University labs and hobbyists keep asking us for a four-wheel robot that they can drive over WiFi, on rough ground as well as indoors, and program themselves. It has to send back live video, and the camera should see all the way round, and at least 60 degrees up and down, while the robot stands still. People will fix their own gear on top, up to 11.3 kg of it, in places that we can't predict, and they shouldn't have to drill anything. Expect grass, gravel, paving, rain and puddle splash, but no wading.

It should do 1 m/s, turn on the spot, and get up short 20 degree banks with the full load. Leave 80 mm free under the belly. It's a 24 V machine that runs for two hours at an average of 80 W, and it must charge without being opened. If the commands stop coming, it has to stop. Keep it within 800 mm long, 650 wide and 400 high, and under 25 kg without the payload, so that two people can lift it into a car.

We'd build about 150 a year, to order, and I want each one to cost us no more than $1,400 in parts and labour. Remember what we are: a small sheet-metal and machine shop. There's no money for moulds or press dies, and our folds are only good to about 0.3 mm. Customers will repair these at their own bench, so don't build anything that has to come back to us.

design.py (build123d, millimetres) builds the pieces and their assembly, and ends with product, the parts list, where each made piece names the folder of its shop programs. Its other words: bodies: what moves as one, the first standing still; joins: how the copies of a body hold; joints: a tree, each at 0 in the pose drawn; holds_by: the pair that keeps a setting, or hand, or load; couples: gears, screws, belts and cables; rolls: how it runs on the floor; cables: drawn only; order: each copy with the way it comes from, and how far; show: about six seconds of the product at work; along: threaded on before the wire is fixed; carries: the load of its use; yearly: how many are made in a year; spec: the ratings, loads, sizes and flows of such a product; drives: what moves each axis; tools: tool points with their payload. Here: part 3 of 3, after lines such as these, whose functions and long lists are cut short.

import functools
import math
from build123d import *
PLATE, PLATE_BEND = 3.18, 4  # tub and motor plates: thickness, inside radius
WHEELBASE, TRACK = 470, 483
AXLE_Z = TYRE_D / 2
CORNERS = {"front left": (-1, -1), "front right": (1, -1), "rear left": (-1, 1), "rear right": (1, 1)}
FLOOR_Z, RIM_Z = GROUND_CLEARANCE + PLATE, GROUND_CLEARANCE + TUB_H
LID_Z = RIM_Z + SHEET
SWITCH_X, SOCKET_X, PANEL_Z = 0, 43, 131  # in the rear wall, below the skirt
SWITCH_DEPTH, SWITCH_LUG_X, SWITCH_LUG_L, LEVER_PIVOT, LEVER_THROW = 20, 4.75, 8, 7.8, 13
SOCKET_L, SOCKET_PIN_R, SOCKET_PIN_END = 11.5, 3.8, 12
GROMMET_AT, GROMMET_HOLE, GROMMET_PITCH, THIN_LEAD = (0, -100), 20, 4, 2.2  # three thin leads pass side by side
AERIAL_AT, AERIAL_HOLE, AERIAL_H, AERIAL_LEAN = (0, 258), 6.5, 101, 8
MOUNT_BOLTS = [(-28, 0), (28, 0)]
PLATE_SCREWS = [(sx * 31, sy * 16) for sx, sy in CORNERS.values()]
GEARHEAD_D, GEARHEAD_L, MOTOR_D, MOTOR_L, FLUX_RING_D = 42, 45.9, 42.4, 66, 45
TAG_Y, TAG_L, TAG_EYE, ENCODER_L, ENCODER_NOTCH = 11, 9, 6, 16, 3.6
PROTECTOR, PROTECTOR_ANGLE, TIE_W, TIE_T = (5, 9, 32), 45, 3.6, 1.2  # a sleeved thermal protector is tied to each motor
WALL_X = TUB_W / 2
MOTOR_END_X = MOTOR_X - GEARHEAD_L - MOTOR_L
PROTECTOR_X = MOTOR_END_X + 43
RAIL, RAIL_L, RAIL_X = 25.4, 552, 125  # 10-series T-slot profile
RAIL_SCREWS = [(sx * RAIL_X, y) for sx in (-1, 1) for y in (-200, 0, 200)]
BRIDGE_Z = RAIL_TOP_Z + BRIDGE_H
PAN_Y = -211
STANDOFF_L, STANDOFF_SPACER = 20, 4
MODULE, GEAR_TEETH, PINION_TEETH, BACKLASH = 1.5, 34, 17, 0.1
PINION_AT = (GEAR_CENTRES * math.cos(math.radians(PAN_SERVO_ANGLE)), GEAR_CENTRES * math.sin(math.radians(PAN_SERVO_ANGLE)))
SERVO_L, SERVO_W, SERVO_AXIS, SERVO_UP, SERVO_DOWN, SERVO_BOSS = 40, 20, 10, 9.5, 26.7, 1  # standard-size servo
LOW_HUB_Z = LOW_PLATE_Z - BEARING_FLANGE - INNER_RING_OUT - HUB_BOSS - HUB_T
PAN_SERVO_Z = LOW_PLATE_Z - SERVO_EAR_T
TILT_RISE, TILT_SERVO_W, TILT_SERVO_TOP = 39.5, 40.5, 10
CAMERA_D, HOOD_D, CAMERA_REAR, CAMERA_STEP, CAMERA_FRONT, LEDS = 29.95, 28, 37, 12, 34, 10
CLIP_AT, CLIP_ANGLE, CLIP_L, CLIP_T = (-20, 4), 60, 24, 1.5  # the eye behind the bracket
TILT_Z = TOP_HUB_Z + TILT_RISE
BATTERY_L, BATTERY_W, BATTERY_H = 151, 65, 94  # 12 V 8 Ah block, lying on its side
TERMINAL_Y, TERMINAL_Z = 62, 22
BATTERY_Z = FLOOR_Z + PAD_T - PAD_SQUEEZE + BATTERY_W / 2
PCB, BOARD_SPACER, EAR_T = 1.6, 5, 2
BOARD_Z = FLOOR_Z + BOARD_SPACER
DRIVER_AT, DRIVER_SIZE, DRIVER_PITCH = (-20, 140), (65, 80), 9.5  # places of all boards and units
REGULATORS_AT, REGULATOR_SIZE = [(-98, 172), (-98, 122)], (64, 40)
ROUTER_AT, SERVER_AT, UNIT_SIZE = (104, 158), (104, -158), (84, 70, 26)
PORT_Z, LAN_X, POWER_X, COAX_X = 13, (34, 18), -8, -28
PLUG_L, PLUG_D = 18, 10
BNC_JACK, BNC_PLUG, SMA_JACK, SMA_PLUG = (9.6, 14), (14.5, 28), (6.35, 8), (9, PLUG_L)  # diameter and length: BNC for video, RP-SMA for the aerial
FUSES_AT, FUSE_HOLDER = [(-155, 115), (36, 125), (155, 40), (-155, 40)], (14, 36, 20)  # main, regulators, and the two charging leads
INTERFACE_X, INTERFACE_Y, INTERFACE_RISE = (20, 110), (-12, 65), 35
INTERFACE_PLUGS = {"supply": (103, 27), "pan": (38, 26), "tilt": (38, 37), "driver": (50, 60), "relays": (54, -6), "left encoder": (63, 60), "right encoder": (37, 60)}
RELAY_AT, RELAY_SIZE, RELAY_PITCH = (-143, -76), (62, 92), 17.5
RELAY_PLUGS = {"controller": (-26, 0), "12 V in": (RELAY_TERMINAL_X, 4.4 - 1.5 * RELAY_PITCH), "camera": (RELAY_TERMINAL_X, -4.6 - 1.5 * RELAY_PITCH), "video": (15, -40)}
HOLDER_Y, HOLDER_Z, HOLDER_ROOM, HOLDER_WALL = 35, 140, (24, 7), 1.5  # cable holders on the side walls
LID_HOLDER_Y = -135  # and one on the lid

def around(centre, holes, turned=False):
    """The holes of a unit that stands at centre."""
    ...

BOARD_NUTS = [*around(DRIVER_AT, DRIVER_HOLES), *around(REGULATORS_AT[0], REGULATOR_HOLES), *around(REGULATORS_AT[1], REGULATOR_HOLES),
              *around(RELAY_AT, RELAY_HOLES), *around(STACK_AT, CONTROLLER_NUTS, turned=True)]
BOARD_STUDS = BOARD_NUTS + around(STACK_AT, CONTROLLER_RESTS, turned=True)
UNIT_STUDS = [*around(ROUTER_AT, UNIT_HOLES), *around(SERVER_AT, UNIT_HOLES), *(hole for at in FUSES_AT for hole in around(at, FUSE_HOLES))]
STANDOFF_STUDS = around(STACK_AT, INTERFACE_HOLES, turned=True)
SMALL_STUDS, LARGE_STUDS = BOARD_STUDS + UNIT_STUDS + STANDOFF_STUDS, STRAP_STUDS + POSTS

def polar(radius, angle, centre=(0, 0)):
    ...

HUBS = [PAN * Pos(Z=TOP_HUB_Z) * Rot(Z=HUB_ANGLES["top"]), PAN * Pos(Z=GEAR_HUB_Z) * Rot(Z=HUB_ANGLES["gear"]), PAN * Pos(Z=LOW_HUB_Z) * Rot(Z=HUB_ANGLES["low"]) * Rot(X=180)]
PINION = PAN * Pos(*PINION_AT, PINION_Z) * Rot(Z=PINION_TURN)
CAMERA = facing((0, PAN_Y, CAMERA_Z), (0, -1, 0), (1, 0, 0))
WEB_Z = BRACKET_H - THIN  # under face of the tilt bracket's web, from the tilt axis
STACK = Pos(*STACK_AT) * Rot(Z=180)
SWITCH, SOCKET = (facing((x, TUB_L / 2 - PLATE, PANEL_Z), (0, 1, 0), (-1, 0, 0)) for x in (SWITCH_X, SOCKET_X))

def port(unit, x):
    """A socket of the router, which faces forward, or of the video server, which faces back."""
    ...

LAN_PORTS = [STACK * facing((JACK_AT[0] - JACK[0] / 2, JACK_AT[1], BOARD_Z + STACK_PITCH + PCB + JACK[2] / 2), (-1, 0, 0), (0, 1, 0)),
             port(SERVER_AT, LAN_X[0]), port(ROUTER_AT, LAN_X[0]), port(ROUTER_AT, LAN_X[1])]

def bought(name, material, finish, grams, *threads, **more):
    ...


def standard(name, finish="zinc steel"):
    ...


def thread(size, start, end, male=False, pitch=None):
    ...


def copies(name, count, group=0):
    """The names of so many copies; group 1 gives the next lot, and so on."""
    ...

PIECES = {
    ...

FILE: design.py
    "Large stud": standard("STUD M5x15"),
    "Stop stud": standard("STUD M5x20"),
    "Motor screw, thread lock": standard("ISO7380 M4x8"),
    "Plate screw, thread lock": standard("ISO4762 M3x10"),
    "Plate clinch nut": standard("CLINCH M3"),
    "Mount bolt, thread lock": standard("ISO7380 M6x12"),
    "Mount clinch nut": standard("CLINCH M6"),
    "Drive set screw, thread lock": standard("ISO4026 M6x10"),
    "Axle lock screw, thread lock": standard("ISO4026 M6x10"),
    "Collar set screw, thread lock": standard("ISO4026 M6x6"),
    "Wheel bolt": standard("ISO4017 M8x20"),
    "Wheel nut, thread lock": standard("ISO4032 M8"),
    "Strap locknut": standard("ISO7040 M5"),
    "Board screw, thread lock": standard("ISO7045 M3x8"),
    "Board locknut": standard("ISO10511 M3"),
    "Stop locknut": standard("ISO7040 M5"),
    "Unit locknut": standard("ISO10511 M3"),
    "Lid screw": standard("ISO7380 M5x12"),
    "Lid washer": standard("DIN137 M5"),
    "Rail screw, thread lock": standard("ISO7380 M6x10", "blackened steel"),
    "Top plate screw, thread lock": standard("ISO7380 M4x16"),
    "Lower plate screw, thread lock": standard("ISO7380 M4x12"),
    "Servo screw": standard("ISO4762 M3x12"),
    "Servo locknut": standard("ISO10511 M3"),
    "Pinion screw, thread lock": standard("ISO7045 M2x8"),
    "Pinch screw": standard("ISO4762 M3x12"),
    "Gear screw, thread lock": standard("ISO10642 M3x10"),
    "Guard screw, thread lock": standard("ISO7045 M3x10"),
    "Base screw, thread lock": standard("ISO7045 M3x8"),
    "Tilt servo screw": standard("ISO7045 M2x6"),
    "Horn screw, thread lock": standard("ISO7045 M2x6"),
    "Clamp screw, thread lock": standard("ISO7045 M3x8"),
    "Camera pinch screw": standard("ISO4762 M3x12"),
    "Clip screw": standard("ISO7045 M3x8"),
    "Clip locknut": standard("ISO10511 M3"),
    "Slot nut": bought("T-slot nut for 25.4 mm profile, M6, slide-in, steel", "mild steel", "zinc steel", 5.5, thread(6, (0, 0, 0), (0, 0, -4.2))),
    "Plate pin": bought("slotted spring pin ISO 8752 3 x 10, heavy duty, 6.32 kN", "spring steel", "oiled spring steel", 0.33, flexible=True),
    "Floor spacer": bought("round spacer M3 x 5, bore 3.2, outside 6, nylon", "PA6", "natural white nylon", 0.12),
    "Battery stop": bought("aluminium round spacer M6 x 10, plain, outside 12", "aluminium", "aluminium", 2.2),
    "Standoff spacer": bought("round spacer M4 x 4, bore 4.3, outside 8, nylon", "PA6", "natural white nylon", 0.16),
    "Board standoff": bought("hexagon standoff M3 x 35, female-female, 5.5 across flats, brass", "brass", "nickel", 6, thread(3, (0, 0, 0), (0, 0, INTERFACE_RISE))),
    "Pan standoff": bought("hexagon standoff M4 x 20, female-female, 7 across flats, aluminium", "aluminium", "aluminium", 1.7, thread(4, (0, 0, 0), (0, 0, STANDOFF_L))),
}

# ---------------------------------------------------------------- what turns with what
WHEEL_PARTS = ("Tyre", "Inner tube", "Valve", "Valve cap", "Outer rim", "Inner rim")
AXLE_PARTS = ("Axle", "Axle flange", "Drive collar", "Bearing collar", "Drive set screw, thread lock", "Axle lock screw, thread lock", "Collar set screw, thread lock",
              "Bearing inner ring", "Motor shaft")
WHEEL_FASTENERS = ("Wheel bolt", "Wheel nut, thread lock")
BODIES = {
    "chassis": ["Tub-1"],
    **{f"{corner} wheel": [f"{name}-{k + 1}" for name in WHEEL_PARTS + AXLE_PARTS] + [copy for name in WHEEL_FASTENERS for copy in copies(name, 4, k)]
       for k, corner in enumerate(CORNERS)},
    "pan pinion": ["Pan pinion-1", "Pan servo horn-1", *copies("Pinion screw, thread lock", 4)],
    "head": ["Pan shaft-1", "Bearing inner ring-5", "Bearing inner ring-6", *copies("Clamp hub", 3), *copies("Pinch screw", 3), "Gear spacer-1", "Pan gear-1",
             *copies("Gear screw, thread lock", 4), "Cable guard-1", *copies("Guard screw, thread lock", 2), "Tilt base-1", *copies("Base screw, thread lock", 4),
             "Tilt servo-1", *copies("Tilt servo screw", 6)],
    "camera": ["Tilt bracket-1", *copies("Tilt servo horn", 2), *copies("Horn screw, thread lock", 8), "Camera clamp-1", *copies("Clamp screw, thread lock", 2),
               "Camera pinch screw-1", "Camera-1", "Camera LEDs-1", "Cable clip-1", "Clip screw-1", "Clip locknut-1"],
    "switch lever": ["Switch lever-1"],
}
STUDS = copies("Long stud", len(BOARD_STUDS)) + copies("Short stud", len(UNIT_STUDS + STANDOFF_STUDS)) + copies("Large stud", len(LARGE_STUDS)) + copies("Stop stud", 4)
PLUGS = {"Patch plug-1": ("Ethernet board-1", (1, 0, 0)), "Patch plug-2": ("Video server-1", (0, 1, 0)), "Patch plug-3": ("Router-1", (0, -1, 0)), "Patch plug-4": ("Router-1", (0, -1, 0)),
         "Supply plug-1": ("Router-1", (0, -1, 0)), "Supply plug-2": ("Video server-1", (0, 1, 0)), "Video plug-1": ("Video server-1", (0, 1, 0)),
         "Blade receptacle-1": ("Battery-1", (-1, 0, 0)), "Blade receptacle-2": ("Battery-1", (-1, 0, 0)), "Blade receptacle-3": ("Battery-2", (1, 0, 0)), "Blade receptacle-4": ("Battery-2", (1, 0, 0)),
         "Main fuse-1": ("Fuse holder-1", (0, 0, 1)), "Small fuse-1": ("Fuse holder-2", (0, 0, 1)), "Small fuse-2": ("Fuse holder-3", (0, 0, 1)),
         "Small fuse-3": ("Fuse holder-4", (0, 0, 1))}
JOINS = [
    *([stud, "Tub-1", "press"] for stud in STUDS),
    ["Switch guard-1", "Tub-1", "weld"],  # TIG fillet outside, and both tabs plug-welded inside; drawn without its beads
    *([pin, f"{held}-{k + 1}", "press"] for k in range(4) for pin in copies("Plate pin", 2, k) for held in ("Motor plate", "Motor tube")),
    *([f"Motor tie-{k}", f"{held}-{k}", "tie"] for k in range(1, 5) for held in ("Motor", "Motor protector")),
    *([nut, f"Motor tube-{k + 1}", "press"] for k in range(4) for nut in copies("Plate clinch nut", 4, k) + copies("Mount clinch nut", 2, k)),
    *([f"Axle flange-{k}", f"Axle-{k}", "weld"] for k in range(1, 5)),  # TIG fillet on both sides of the flange, drawn without its beads
    *([f"Bearing outer ring-{k + 1}", seat, "press"] for k, seat in enumerate([*["Tub-1"] * 4, "Bridge-1", "Pan lower plate-1"])),
    *([hub_copy, "Pan shaft-1", "clamp"] for hub_copy in copies("Clamp hub", 3)),  # each pinch screw draws its slit shut: the hub holds about 6.8 N m and 1000 N
    ["Camera clamp-1", "Camera-1", "clamp"],
    *([stuck, "Tub-1", "glue"] for stuck in ["Battery pad-1", *copies("Cable holder", 4)]),  # self-adhesive backs
    ["Lid cable holder-1", "Lid-1", "glue"],
    ["Ethernet board-1", "Controller-1", "press"],  # its pins are plugged into sprung sockets
    ["Grommet-1", "Lid-1", "snap"],
    ["Socket cap-1", "Charge socket-1", "press"],  # rubber, pushed on and pulled off by hand
    *([plug, socket, "press"] for plug, (socket, _) in PLUGS.items()),  # all go in by hand: patch plugs latch, the BNC plug has its bayonet, contact springs hold the rest
]


# ---------------------------------------------------------------- order of assembly
def put(names, way=(0, 0, 1), travel=90):
    return {"put": [names] if isinstance(names, str) else list(names), "from": list(way), "travel": travel}


def put_along(names, *moves):
    return {"put": [names] if isinstance(names, str) else list(names), "path": [list(move) for move in moves]}


def group(name, *steps):
    return {"group": name, "steps": list(steps)}


def drive_steps(k):
    """Motor, mount and bearing of one corner. The drive screw is set snug on the motor's flat at the bench, in plain view."""
    (sx, sy), n, name = list(CORNERS.values())[k], k + 1, f"{list(CORNERS)[k]} drive"
    out, back = (sx, 0, 0), (-sx, 0, 0)
    return [
        group(f"{name} tube", {"put": [f"Motor tube-{n}"]},
              *(put_along(nut, (sx * 2, 0, 0), (0, -sy * math.copysign(15, x), 0)) for nut, (x, _) in zip(copies("Plate clinch nut", 4, k), PLATE_SCREWS)),
              *(put_along(nut, (-sx * 2, 0, 0), (0, -sy * math.copysign(20, x), 0)) for nut, (x, _) in zip(copies("Mount clinch nut", 2, k), MOUNT_BOLTS))),
        group(name, {"put": [f"Gearhead-{n}", f"Motor-{n}", f"Motor shaft-{n}", *([f"Encoder-{n}"] if sy < 0 else [])]},
              put(f"Motor plate-{n}", out, 30), put(copies("Motor screw, thread lock", 4, k), out, 30),
              put(f"Drive collar-{n}", out, 30), put(f"Drive set screw, thread lock-{n}", (0, -sy, 0), 40),
              put(f"@{name} tube", out, 55), put(copies("Plate pin", 2, k), back, 140), put(copies("Plate screw, thread lock", 4, k), back, 140),
              put(f"Motor protector-{n}", (0, -sy, 1), 20), {"put": [f"Motor tie-{n}"], "in_place": "tied"}),
        put_along([f"Bearing outer ring-{n}", f"Bearing inner ring-{n}"], (-sx * 10, 0, 0), (0, 0, 70)),
        put_along(f"@{name}", (-sx * 3, 0, 0), (0, 0, 90)),
        put(copies("Mount bolt, thread lock", 2, k), out, 25),
    ]


def wheel_steps(k):
    """The wheel is bolted to its welded axle, which slides through the bearing, is turned until its slot takes the drive screw, and stops on the drive collar's lip.
    The lock screw goes in, both collars are set against the inner ring, and the drive screw is tightened last, to 7 N m, through the tube's open end.
    The bolts also hold the rim's halves together: the tyre is blown up after they are tight, and let down before they are undone."""
    (sx, sy), n, name = list(CORNERS.values())[k], k + 1, f"{list(CORNERS)[k]} wheel set"
    out, back = (sx, 0, 0), (-sx, 0, 0)
    return [
        group(name, {"put": [f"Axle-{n}"]}, put(f"Axle flange-{n}", out, 20), put([f"{part}-{n}" for part in WHEEL_PARTS], out, 60),
              put(copies("Wheel bolt", 4, k), back, 110), put(copies("Wheel nut, thread lock", 4, k), out, 50),
              put(f"Bearing collar-{n}", back, 65)),
        put(f"@{name}", out, 60),
        put_along(f"Axle lock screw, thread lock-{n}", (0, -sy * 50, 0), (0, 0, 70)),
        put(f"Collar set screw, thread lock-{n}", (0, sy, 0), 140),
    ]


def pinch_way(hub):
    return tuple((Rot(*HUBS[hub].orientation) * Pos(Y=-1)).position)


BELOW, LEFT, RIGHT, AHEAD, BEHIND = (0, 0, -1), (-1, 0, 0), (1, 0, 0), (0, -1, 0), (0, 1, 0)
# Leads have no steps: the tub's are laid before the fuses go in, the head's are fed through the pan shaft before the tilt servo is
# fitted, and the grommet is closed round them and pushed into the lid last
ORDER = [
    {"put": ["Tub-1"]}, put("Switch guard-1", BEHIND, 10),
    put(STUDS, BELOW, 25),
    put_along("Charge socket-1", (0, -14, 0), (0, 0, 60)), put("Socket nut-1", BEHIND, 35), put("Socket cap-1", BEHIND, 35),
    put_along(["Main switch-1", "Switch lever-1"], (0, -13, 0), (-2.8, 0, 0), (0, -19, 0), (0, 0, 60)), put_along("Switch nut-1", (0, 10, 0), (2.8, 0, 0), (0, 25, 0)),
    *(step for k in range(4) for step in drive_steps(k)),
    *(step for k in range(4) for step in wheel_steps(k)),
    put(copies("Floor spacer", len(BOARD_STUDS))),
    put("Battery pad-1"), put("Battery-1"), put("Battery-2"), put("Battery strap-1"), put(copies("Strap locknut", 4)), put(copies("Battery stop", 4)), put(copies("Stop locknut", 4)),
    put(["Motor driver-1", "Driver heat sink-1"]), put(["Video regulator-1", "Logic regulator-1", "Relay board-1", "Controller-1"]), put(copies("Board locknut", len(BOARD_NUTS))),
    put(copies("Board standoff", 4)), put("Ethernet board-1"), put("Interface board-1"), put(copies("Board screw, thread lock", 4)),
    put(["Router-1", "Video server-1", *copies("Fuse holder", len(FUSES_AT))]), put(copies("Unit locknut", len(UNIT_STUDS))),
    *(put_along(plug, [13 * v for v in way], (0, 0, 70)) for plug, (_, way) in PLUGS.items()), put_along("Aerial plug-1", (0, -13, 0), (0, 0, 70)),
    *(put_along(holder, (-sx * 5, 0, 0), (0, 0, 50)) for holder, (sx, _) in zip(copies("Cable holder", 4), CORNERS.values())),
    put(copies("Lid post", 4)),

    group("pan gear set", {"put": ["Clamp hub-2"]}, put("Pan gear-1", BELOW, 15), put(copies("Gear screw, thread lock", 4), BELOW, 20)),
    group("pan drive", {"put": ["Pan lower plate-1"]},
          put(["Bearing outer ring-6", "Bearing inner ring-6"], BELOW, 15),
          put(["Pan servo-1", "Pan servo horn-1"], BELOW, 30), put(copies("Servo screw", 4), travel=25), put(copies("Servo locknut", 4), BELOW, 35),
          put("Pan pinion-1", travel=15), put(copies("Pinion screw, thread lock", 4), travel=15),
          put("Pan shaft-1", travel=45), put("Clamp hub-3", BELOW, 30), put("Pinch screw-3", pinch_way(2), 60),
          put("Cable guard-1", BELOW, 25), put(copies("Guard screw, thread lock", 2), BELOW, 25),
          put("Gear spacer-1", travel=45), put("@pan gear set", travel=45), put("Pinch screw-2", pinch_way(1), 60),
          put(copies("Pan standoff", 4), travel=45), put(copies("Lower plate screw, thread lock", 4), BELOW, 40), put(copies("Standoff spacer", 4), travel=25),
          put("Bridge-1", travel=60), put("Pan top plate-1", travel=20), put(["Bearing outer ring-5", "Bearing inner ring-5"], travel=25),
          put(copies("Top plate screw, thread lock", 4), travel=30), put("Clamp hub-1", travel=20), put("Pinch screw-1", pinch_way(0), 60)),
    group("camera mount", {"put": ["Tilt bracket-1"]}, put("Clip screw-1", travel=15), put("Cable clip-1", BELOW, 40), put("Clip locknut-1", BELOW, 40),
          put("Camera clamp-1", AHEAD, 25), put(copies("Clamp screw, thread lock", 2), BELOW, 45),
          put(["Camera-1", "Camera LEDs-1"], AHEAD, 55), put("Camera pinch screw-1", travel=30)),
    group("lid set", {"put": ["Lid-1"]}, put("Grommet-1", travel=15), put("Lid cable holder-1", travel=15), put("Aerial socket-1", BELOW, 40), put("Aerial nut-1", travel=15),
          put(copies("Rail screw, thread lock", len(RAIL_SCREWS)), BELOW, 40), put(copies("Slot nut", len(RAIL_SCREWS)), travel=15), put(copies("Rail", 2), AHEAD, RAIL_L + 30),
          put(copies("Slot nut", 10)[6:], AHEAD, 130), put("@pan drive", travel=40), put(copies("Rail screw, thread lock", 10)[6:], travel=60),
          put("Tilt base-1", travel=15), put(copies("Base screw, thread lock", 4), travel=45), put(["Tilt servo-1", *copies("Tilt servo horn", 2)], travel=30),
          put(copies("Tilt servo screw", 3), LEFT, 20), put(copies("Tilt servo screw", 3, 1), RIGHT, 20), put("@camera mount", travel=35),
          put(copies("Horn screw, thread lock", 4), LEFT, 20), put(copies("Horn screw, thread lock", 4, 1), RIGHT, 20), put("Aerial-1", travel=20)),
    put("@lid set", travel=130),
    put(copies("Lid washer", 4), travel=20), put(copies("Lid screw", 4), travel=40),
]

# ---------------------------------------------------------------- harness
MAIN, MOTOR_WIRE, HOOK_UP, CORD, PATCH = 3.5, 2.5, 2, 3, 4.5  # diameters: 12, 16 and 18 AWG, sheathed cord, patch lead

BEND_RATIO = 3.5  # leads are drawn right up to tags, terminals and keyed sockets, without their crimps and small plugs


def lead(d, colour, *way, cores=1):
    """A cable along straight runs with rounded corners; a body's name in the way says what carries the corners after it."""
    body, corners = "chassis", []
    for step in way:
        if isinstance(step, str):
            body = step
        else:
            corners.append((body, Vector(step)))
    runs = [(b - a).normalized() for (_, a), (_, b) in zip(corners, corners[1:])]
    points = [(*corners[0], runs[0])]
    for (body, corner), before, after in zip(corners[1:], runs, runs[1:]):
        reach = BEND_RATIO * d * math.tan(math.radians(before.get_angle(after)) / 2)
        points += [(body, corner - before * reach, before), (body, corner + after * reach, after)] if reach > 0.01 else [(body, corner, before)]
    points.append((*corners[-1], runs[-1]))
    return {"d": d, "cores": cores, "finish": f"{colour} plastic", "through": [[body, [round(v, 2) for v in at], [round(v, 3) for v in run]] for body, at, run in points]}


def straight(at, way, length):
    """A terminal, and the corner so far out of it."""
    return [Vector(at), Vector(at) + Vector(way) * length]


def into(at, way, length):
    return straight(at, way, length)[::-1]


def wall_run(side, level, rear, front):
    """Forward through the two holders of a side wall."""
    return [(side * (WALL_X - PLATE - HOLDER_WALL - HOLDER_ROOM[1] / 2), y, HOLDER_Z + level) for y in (rear, front)]


def blade(side, level, z=0):
    return side * (BATTERY_H + 8), TERMINAL_Y + 9, BATTERY_Z + level * TERMINAL_Z + z


def fuse_end(k, end):
    return FUSES_AT[k][0], FUSES_AT[k][1] + end * FUSE_HOLDER[1] / 2, BATTERY_Z - TERMINAL_Z


def driver_pole(name, z):
    return DRIVER_AT[0] + (("M1A", "M1B", "B-", "B+", "M2A", "M2B").index(name) - 2.5) * DRIVER_PITCH, DRIVER_AT[1] + DRIVER_SIZE[1] / 2, BOARD_Z + PCB + z


def regulator_pole(k, side, y=0, z=5):
    return REGULATORS_AT[k][0] + side * (REGULATOR_SIZE[0] - 1) / 2, REGULATORS_AT[k][1] + y, BOARD_Z + PCB + z


def interface_plug(name, z=0):
    return (STACK * Pos(*INTERFACE_PLUGS[name], FLOOR_Z + INTERFACE_RISE + PCB + z)).position


def relay_plug(name):
    return *around(RELAY_AT, [RELAY_PLUGS[name]])[0], BOARD_Z + PCB


def plug_end(place, length=PLUG_L):
    return (place * Pos(Z=length)).position


def encoder_socket(side):
    return side * (MOTOR_END_X - ENCODER_L / 2), -WHEELBASE / 2, AXLE_Z + GEARHEAD_D / 2 + 1


def motor_tag(sx, sy, far):
    """The upper edge of a motor's tag: the one toward the batteries (-1), or the far one (1)."""
    return sx * (MOTOR_END_X - TAG_EYE), sy * (WHEELBASE / 2 + far * TAG_Y), AXLE_Z + 2


def protector_end(sx, sy, end):
    """Its outer (1) or inner (-1) end."""
    y, z = polar((FLUX_RING_D + PROTECTOR[0]) / 2, PROTECTOR_ANGLE)
    return sx * (PROTECTOR_X + end * PROTECTOR[2] / 2), sy * (WHEELBASE / 2 - y), AXLE_Z + z


def forward(side, pole, level):
    """From a pole of the driver along a side wall toward the front motor."""
    return [*straight(driver_pole(pole, 7), BEHIND, 9), (driver_pole(pole, 7)[0], 189, HOLDER_Z + level), *wall_run(side, level, 140, -120), (side * 128, -175, HOLDER_Z + level)]


def switch_lug(side, y=0, z=0):
    return (SWITCH * Pos(-side * SWITCH_LUG_X, z, y - SWITCH_DEPTH - SWITCH_LUG_L)).position


def charge_pin(angle):
    return (SOCKET * Pos(*polar(SOCKET_PIN_R, angle), -SOCKET_PIN_END)).position


def on_head(x, y, z):
    return x, PAN_Y + y, TILT_Z + z


def through_lid(place):
    """From under the pan unit back along the lid, down through the grommet, and round a loop that lets the lid be lifted and unplugged."""
    x, y, z = GROMMET_AT[0] + place * GROMMET_PITCH, GROMMET_AT[1], RIM_Z - 15 + place * GROMMET_PITCH
    return [(x, y - 26, LID_Z + 5), (x, y, LID_Z + 12), (x, y, z), (100, y - 20, z), (100, y - 65, z)]


ABOVE = (0, 0, 1)
MINUS_X, PLUS_X = driver_pole("B-", 0)[0], driver_pole("B+", 0)[0]
CLIP_WAY = [on_head(*polar(r, CLIP_ANGLE, CLIP_AT), WEB_Z - 4) for r in (CLIP_L + 24, CLIP_L - 13)]
SERVO_BOOT = (PINION_AT[0], PAN_Y + PINION_AT[1] + SERVO_AXIS + 2, PAN_SERVO_Z + 5 - SERVO_DOWN)

MOTOR_POLES = {-1: (("red", "M1A"), ("black", "M1B")), 1: (("black", "M2B"), ("red", "M2A"))}  # by side: the lead through the protector, and the direct one

# Supply rails
#   24 V: two 12 V 8 Ah batteries in series, 30 A fuse, main switch, 12 AWG to the motor driver; 8.4 A rated, 25 A peak.
#     The driver's limit is set to 12.5 A a channel, so a stall doesn't blow the fuse. The switch cuts all but the charging socket.
#   24 V to the regulators: from the driver's B+ through a 5 A fuse, 18 AWG; 1.5 A.
#   12 V 3 A: video regulator to router (0.35 A), video server (0.35 A) and, through relay 1, the camera (0.17 A).
#   5 V 5 A: logic regulator to the interface board, and from it to controller, Ethernet board, relays, encoders and servos (1 A each at peak); 3 A.
#   Charging, with the switch off: each battery by itself at 3 A, on the socket's three pins (24 V and middle, each through a 5 A fuse at the battery, and 0 V).
# Loads and inputs
#   Left motors, front and rear: driver channel M1 (25 A), a 16 AWG pair each, soldered to the tags; 6.3 A peak. Right motors: channel M2 likewise.
#     One lead of each motor passes its thermal protector, which opens after 4 s on a jammed wheel or when the motor is hot, and closes again by itself.
#     There are no brakes; the driver brakes them.
#   Motor driver: serial line on D9 and enable on D8 (pulled low), three-core cord. It stops the motors when commands cease.
#   Encoders on the front motors: left on D2 and D3, right on D11 and D12, a four-core cord each.
#   Pan and tilt servos: D5 and D6, a servo lead each through the grommet. The tilt and camera leads run through the hollow pan shaft.
#   Relays: A0 to A3, six-core cord; relays 2 to 4 are left free for the user.
#   Camera: one three-core lead (12 V, 0 V, video) to the relay board, and from there a coaxial lead to the video server's BNC input.
#   Video server and Ethernet board: a patch lead each to the router. Controller and Ethernet board take their 5 V through the stacking headers.
CABLES = [
    lead(MAIN, "white", *straight(blade(-1, 1), BEHIND, 15), *into(blade(1, 1), BEHIND, 15)),
    lead(MAIN, "red", *straight(blade(-1, -1), BEHIND, 13), *into(fuse_end(0, -1), AHEAD, 13)),
    lead(MAIN, "red", *straight(fuse_end(0, 1), BEHIND, 14), (-150, 186, 158), (-110, 203, 158), (-SWITCH_LUG_X, 203, 158), *into(switch_lug(-1), AHEAD, 18)),
    lead(MAIN, "red", *straight(switch_lug(1), AHEAD, 24), *into(driver_pole("B+", 4), BEHIND, 22)),
    lead(MAIN, "black", *straight(blade(1, -1), BEHIND, 13), (16, 84, 124), (16, 150, 108), (16, 203, 96), (MINUS_X, 203, 96), *into(driver_pole("B-", 4), BEHIND, 5)),

    *(cable for side, ((colour, pole), (direct_colour, direct_pole)) in MOTOR_POLES.items() for cable in (
        lead(MOTOR_WIRE, colour, *straight(driver_pole(pole, 3), BEHIND, 16), (side * 102, 198, 136), *into(protector_end(side, 1, 1), (side, 0, 0), 22)),
        lead(MOTOR_WIRE, direct_colour, *straight(driver_pole(direct_pole, 3), BEHIND, 12), (side * 10, 210, 142), *into(motor_tag(side, 1, 1), ABOVE, 13)),
        lead(MOTOR_WIRE, colour, *forward(side, pole, 6.5), *into(protector_end(side, -1, 1), (side, 0, 0), 25)),
        lead(MOTOR_WIRE, direct_colour, *forward(side, direct_pole, 10), (side * 124, motor_tag(side, -1, 1)[1], 159), *into(motor_tag(side, -1, 1), ABOVE, 30)),
        *(lead(MOTOR_WIRE, colour, *straight(protector_end(side, sy, -1), (-side, 0, 0), 6), *into(motor_tag(side, sy, -1), ABOVE, 30)) for sy in (-1, 1)))),

    lead(HOOK_UP, "red", *straight(driver_pole("B+", 8), BEHIND, 7.5), (PLUS_X, 187.5, 124), (36, 165, 124), *into(fuse_end(1, 1), BEHIND, 8)),
    lead(HOOK_UP, "red", *straight(fuse_end(1, -1), AHEAD, 8), (22, 93, 112), (-58, 93, 112), *into(regulator_pole(1, 1, -2.5), RIGHT, 8)),
    lead(HOOK_UP, "red", *straight(regulator_pole(1, 1, -2.5, 8), RIGHT, 11), *into(regulator_pole(0, 1, -2.5, 8), RIGHT, 11)),
    lead(HOOK_UP, "black", *straight(regulator_pole(1, 1, 2.5, 3), RIGHT, 7.5), *into(regulator_pole(0, 1, 2.5, 3), RIGHT, 7.5)),
    lead(HOOK_UP, "black", *straight(regulator_pole(0, 1, 2.5, 7), RIGHT, 8), (-58.5, 193, 98), (-30, 193, 98.5), *into(driver_pole("B-", 8), BEHIND, 7)),
    lead(HOOK_UP, "red", *straight(charge_pin(330), AHEAD, 7.5), (charge_pin(330).X, 262, 146), (20, 268, 154), (-50, 268, 154), (-100, 160, 154), (-122, 60, 146), (-142, 10, 126), (-155, 10, 107),
         fuse_end(3, -1)),
    lead(HOOK_UP, "red", *straight(blade(-1, -1, 2.8), BEHIND, 8.5), *into(fuse_end(3, 1), BEHIND, 14)),
    lead(HOOK_UP, "black", *straight(charge_pin(90), AHEAD, 7.5), (SOCKET_X, 262, 153), (36, 205, 153), (MINUS_X, 195, 132), *into(driver_pole("B-", 11), BEHIND, 7.5)),
    lead(HOOK_UP, "white", *straight(charge_pin(210), AHEAD, 7.5), (charge_pin(210).X, 262, 156), (56, 205, 154), (134, 100, 128), (134, 70, 134), (142, 10, 126), (155, 10, 107), fuse_end(2, -1)),
    lead(HOOK_UP, "white", *straight(blade(1, 1, -2.7), BEHIND, 10), (150, 70, 146), *into(fuse_end(2, 1), BEHIND, 8)),

    lead(CORD, "black", *straight(regulator_pole(0, -1, 3.3), LEFT, 11), (-140.5, 175, 135), (96, 93, 135), *into(plug_end(port(ROUTER_AT, POWER_X)), AHEAD, 12), cores=2),
    lead(CORD, "black", *straight(regulator_pole(0, -1), LEFT, 11), (-140.5, 166, 134.5), *wall_run(-1, -5.5, 140, -88), (96, -92, 134.5), *into(plug_end(port(SERVER_AT, POWER_X)), BEHIND, 13), cores=2),
    lead(CORD, "black", *straight(regulator_pole(0, -1, -3.3), LEFT, 11), (-140.5, 157, 130.5), *wall_run(-1, -9.5, 132, -55), *into(relay_plug("12 V in"), ABOVE, 28), cores=2),
    lead(CORD, "black", *straight(relay_plug("video"), ABOVE, 26), (-100, -100, 122), (30, -92, 118), *into(plug_end(port(SERVER_AT, COAX_X), BNC_PLUG[1]), BEHIND, 14), cores=2),
    lead(CORD, "black", *straight(regulator_pole(1, -1), LEFT, 11), (-140.5, 122, 142.5), (-140.5, 92, 142.5), *wall_run(-1, 2.5, 62, -115), *into(interface_plug("supply", 3), LEFT, 24), cores=2),
    lead(CORD, "grey", *straight((DRIVER_AT[0], DRIVER_AT[1] - DRIVER_SIZE[1] / 2, BOARD_Z + PCB + 4), AHEAD, 17), (-20, 83, 138.5), *wall_run(-1, -1.5, 80, -95),
         *into(interface_plug("driver"), ABOVE, 20), cores=3),
    lead(CORD, "grey", *straight(interface_plug("relays"), ABOVE, 26), (-140, -95, 158), *into(relay_plug("controller"), ABOVE, 20), cores=6),
    *(lead(CORD, "grey", *straight(encoder_socket(side), ABOVE, 12), *into(interface_plug(name), ABOVE, 28), cores=4) for side, name in ((-1, "left encoder"), (1, "right encoder"))),
    lead(PATCH, "blue", *straight(plug_end(LAN_PORTS[0]), RIGHT, 20), (33, -100, 142), *wall_run(1, -1, -100, 76), *into(plug_end(LAN_PORTS[3]), AHEAD, 16), cores=8),
    lead(PATCH, "blue", *straight(plug_end(LAN_PORTS[1]), BEHIND, 20), (131, 0, 116), *into(plug_end(LAN_PORTS[2]), AHEAD, 20), cores=8),
    lead(THIN_LEAD, "black", *straight(plug_end(port(ROUTER_AT, COAX_X)), AHEAD, 8), (76, 97, 161), (-60, 115, 161), (-60, 150, 161), (25, 175, 161), (14, 215, 160), *into((*AERIAL_AT, RIM_Z - 8), BELOW, 11), cores=2),

    lead(THIN_LEAD, "black", *straight(SERVO_BOOT, BEHIND, 14), (-GROMMET_PITCH, LID_HOLDER_Y - 18, LID_Z + 5), *through_lid(-1), *into(interface_plug("pan"), ABOVE, 20), cores=3),
    lead(THIN_LEAD, "black", "head", on_head(17, 4, TILT_SERVO_TOP), on_head(7, 6, 17), on_head(-7, 9, 15), on_head(-7, 14, 2), on_head(9, 14, -22), on_head(9, 14, -34), on_head(2, 0, -34),
         on_head(2, 0, -46), "chassis", (2, PAN_Y, LOW_HUB_Z - 10), (2, PAN_Y + 35, LID_Z + 5), *through_lid(1), *into(interface_plug("tilt"), ABOVE, 28), cores=3),
    lead(THIN_LEAD, "black", "camera", *straight((CAMERA * Pos(Z=-CAMERA_REAR)).position, BEHIND, 9), *CLIP_WAY, on_head(-13, 18, -4), "head", on_head(13, 25, -9), on_head(-8, 20, -33.5), on_head(-2, 0, -33.5),
         on_head(-2, 0, -46), "chassis", (-2, PAN_Y, LOW_HUB_Z - 12), (-2, PAN_Y + 35, LID_Z + 3), *through_lid(0), (20, -124, 150), *into(relay_plug("camera"), ABOVE, 42), cores=3),
]

WHEEL_JOINTS = [f"{corner} wheel" for corner in CORNERS]
product = {
    "name": "Four-wheel all-terrain WiFi robot",
    "yearly": 150,
    "pieces": PIECES,
    "bodies": BODIES,
    "joins": JOINS,
    "joints": [
        *({"name": name, "type": "hinge", "on": "chassis", "moves": name, "at": [sx * WALL_X, sy * WHEELBASE / 2, AXLE_Z], "axis": [1, 0, 0]}
          for name, (sx, sy) in zip(WHEEL_JOINTS, CORNERS.values())),
        {"name": "pan", "type": "hinge", "on": "chassis", "moves": "head", "at": [0, PAN_Y, BRIDGE_Z], "axis": [0, 0, 1], "range": [-180, 180]},
        {"name": "pan pinion", "type": "hinge", "on": "chassis", "moves": "pan pinion", "at": list(PINION.position), "axis": [0, 0, 1]},  # its servo ends at one turn each way
        {"name": "tilt", "type": "hinge", "on": "head", "moves": "camera", "at": [0, PAN_Y, TILT_Z], "axis": [-1, 0, 0], "range": [-75, 75]},
        {"name": "main switch", "type": "hinge", "on": "chassis", "moves": "switch lever", "at": list((SWITCH * Pos(Z=LEVER_PIVOT)).position), "axis": [0, 0, 1],
         "range": [0, 2 * LEVER_THROW], "holds_by": ["Main switch-1", "Switch lever-1"]},  # the switch's own over-centre spring
    ],
    "couples": [{"follows": "pan pinion", "drive": "pan", "ratio": -GEAR_TEETH / PINION_TEETH, "between": ["Pan pinion-1", "Pan gear-1"]}],
    "drives": [
        *({"joint": name, "by": [f"Gearhead-{k + 1}", f"Motor shaft-{k + 1}"], "rated": 1.9, "peak": 5.7, "speed": 468, "brake": False} for k, name in enumerate(WHEEL_JOINTS)),
        {"joint": "pan", "by": ["Pan servo-1", "Pan servo horn-1"], "rated": 0.6, "peak": 1.8, "speed": 140, "brake": False},
        {"joint": "tilt", "by": ["Tilt servo-1", "Tilt servo horn-1"], "rated": 0.5, "peak": 1.5, "speed": 300, "brake": False},
    ],
    "rolls": {"along": [0, -1, 0], "wheels": [[name, f"Tyre-{k + 1}"] for k, name in enumerate(WHEEL_JOINTS)]},
    "tools": [{"on": "Lid-1", "at": [0, 0, LID_Z], "payload_kg": 11.3}],  # there is no tool: the payload rides on the rails
    "carries": [{"on": copies("Rail", 2), "newtons": 111}],
    "cables": CABLES,
    "order": ORDER,
    "show": [
        {"move": {"roll": 450}, "seconds": 1.4},
        {"move": {"pan": -100, "tilt": 35}, "seconds": 1.1},
        {"move": {"pan": 100, "tilt": -45}, "seconds": 1.6},
        {"move": {"pan": 0, "tilt": 0}, "seconds": 0.9},
        {"move": {"roll": 0}, "seconds": 1.4},
    ],
    "spec": {"grams": 19000, "size": [567, 724, 352], "volts": 24, "watts": 80, "run_hours": 2, "use": "vehicle, outdoor"},
}
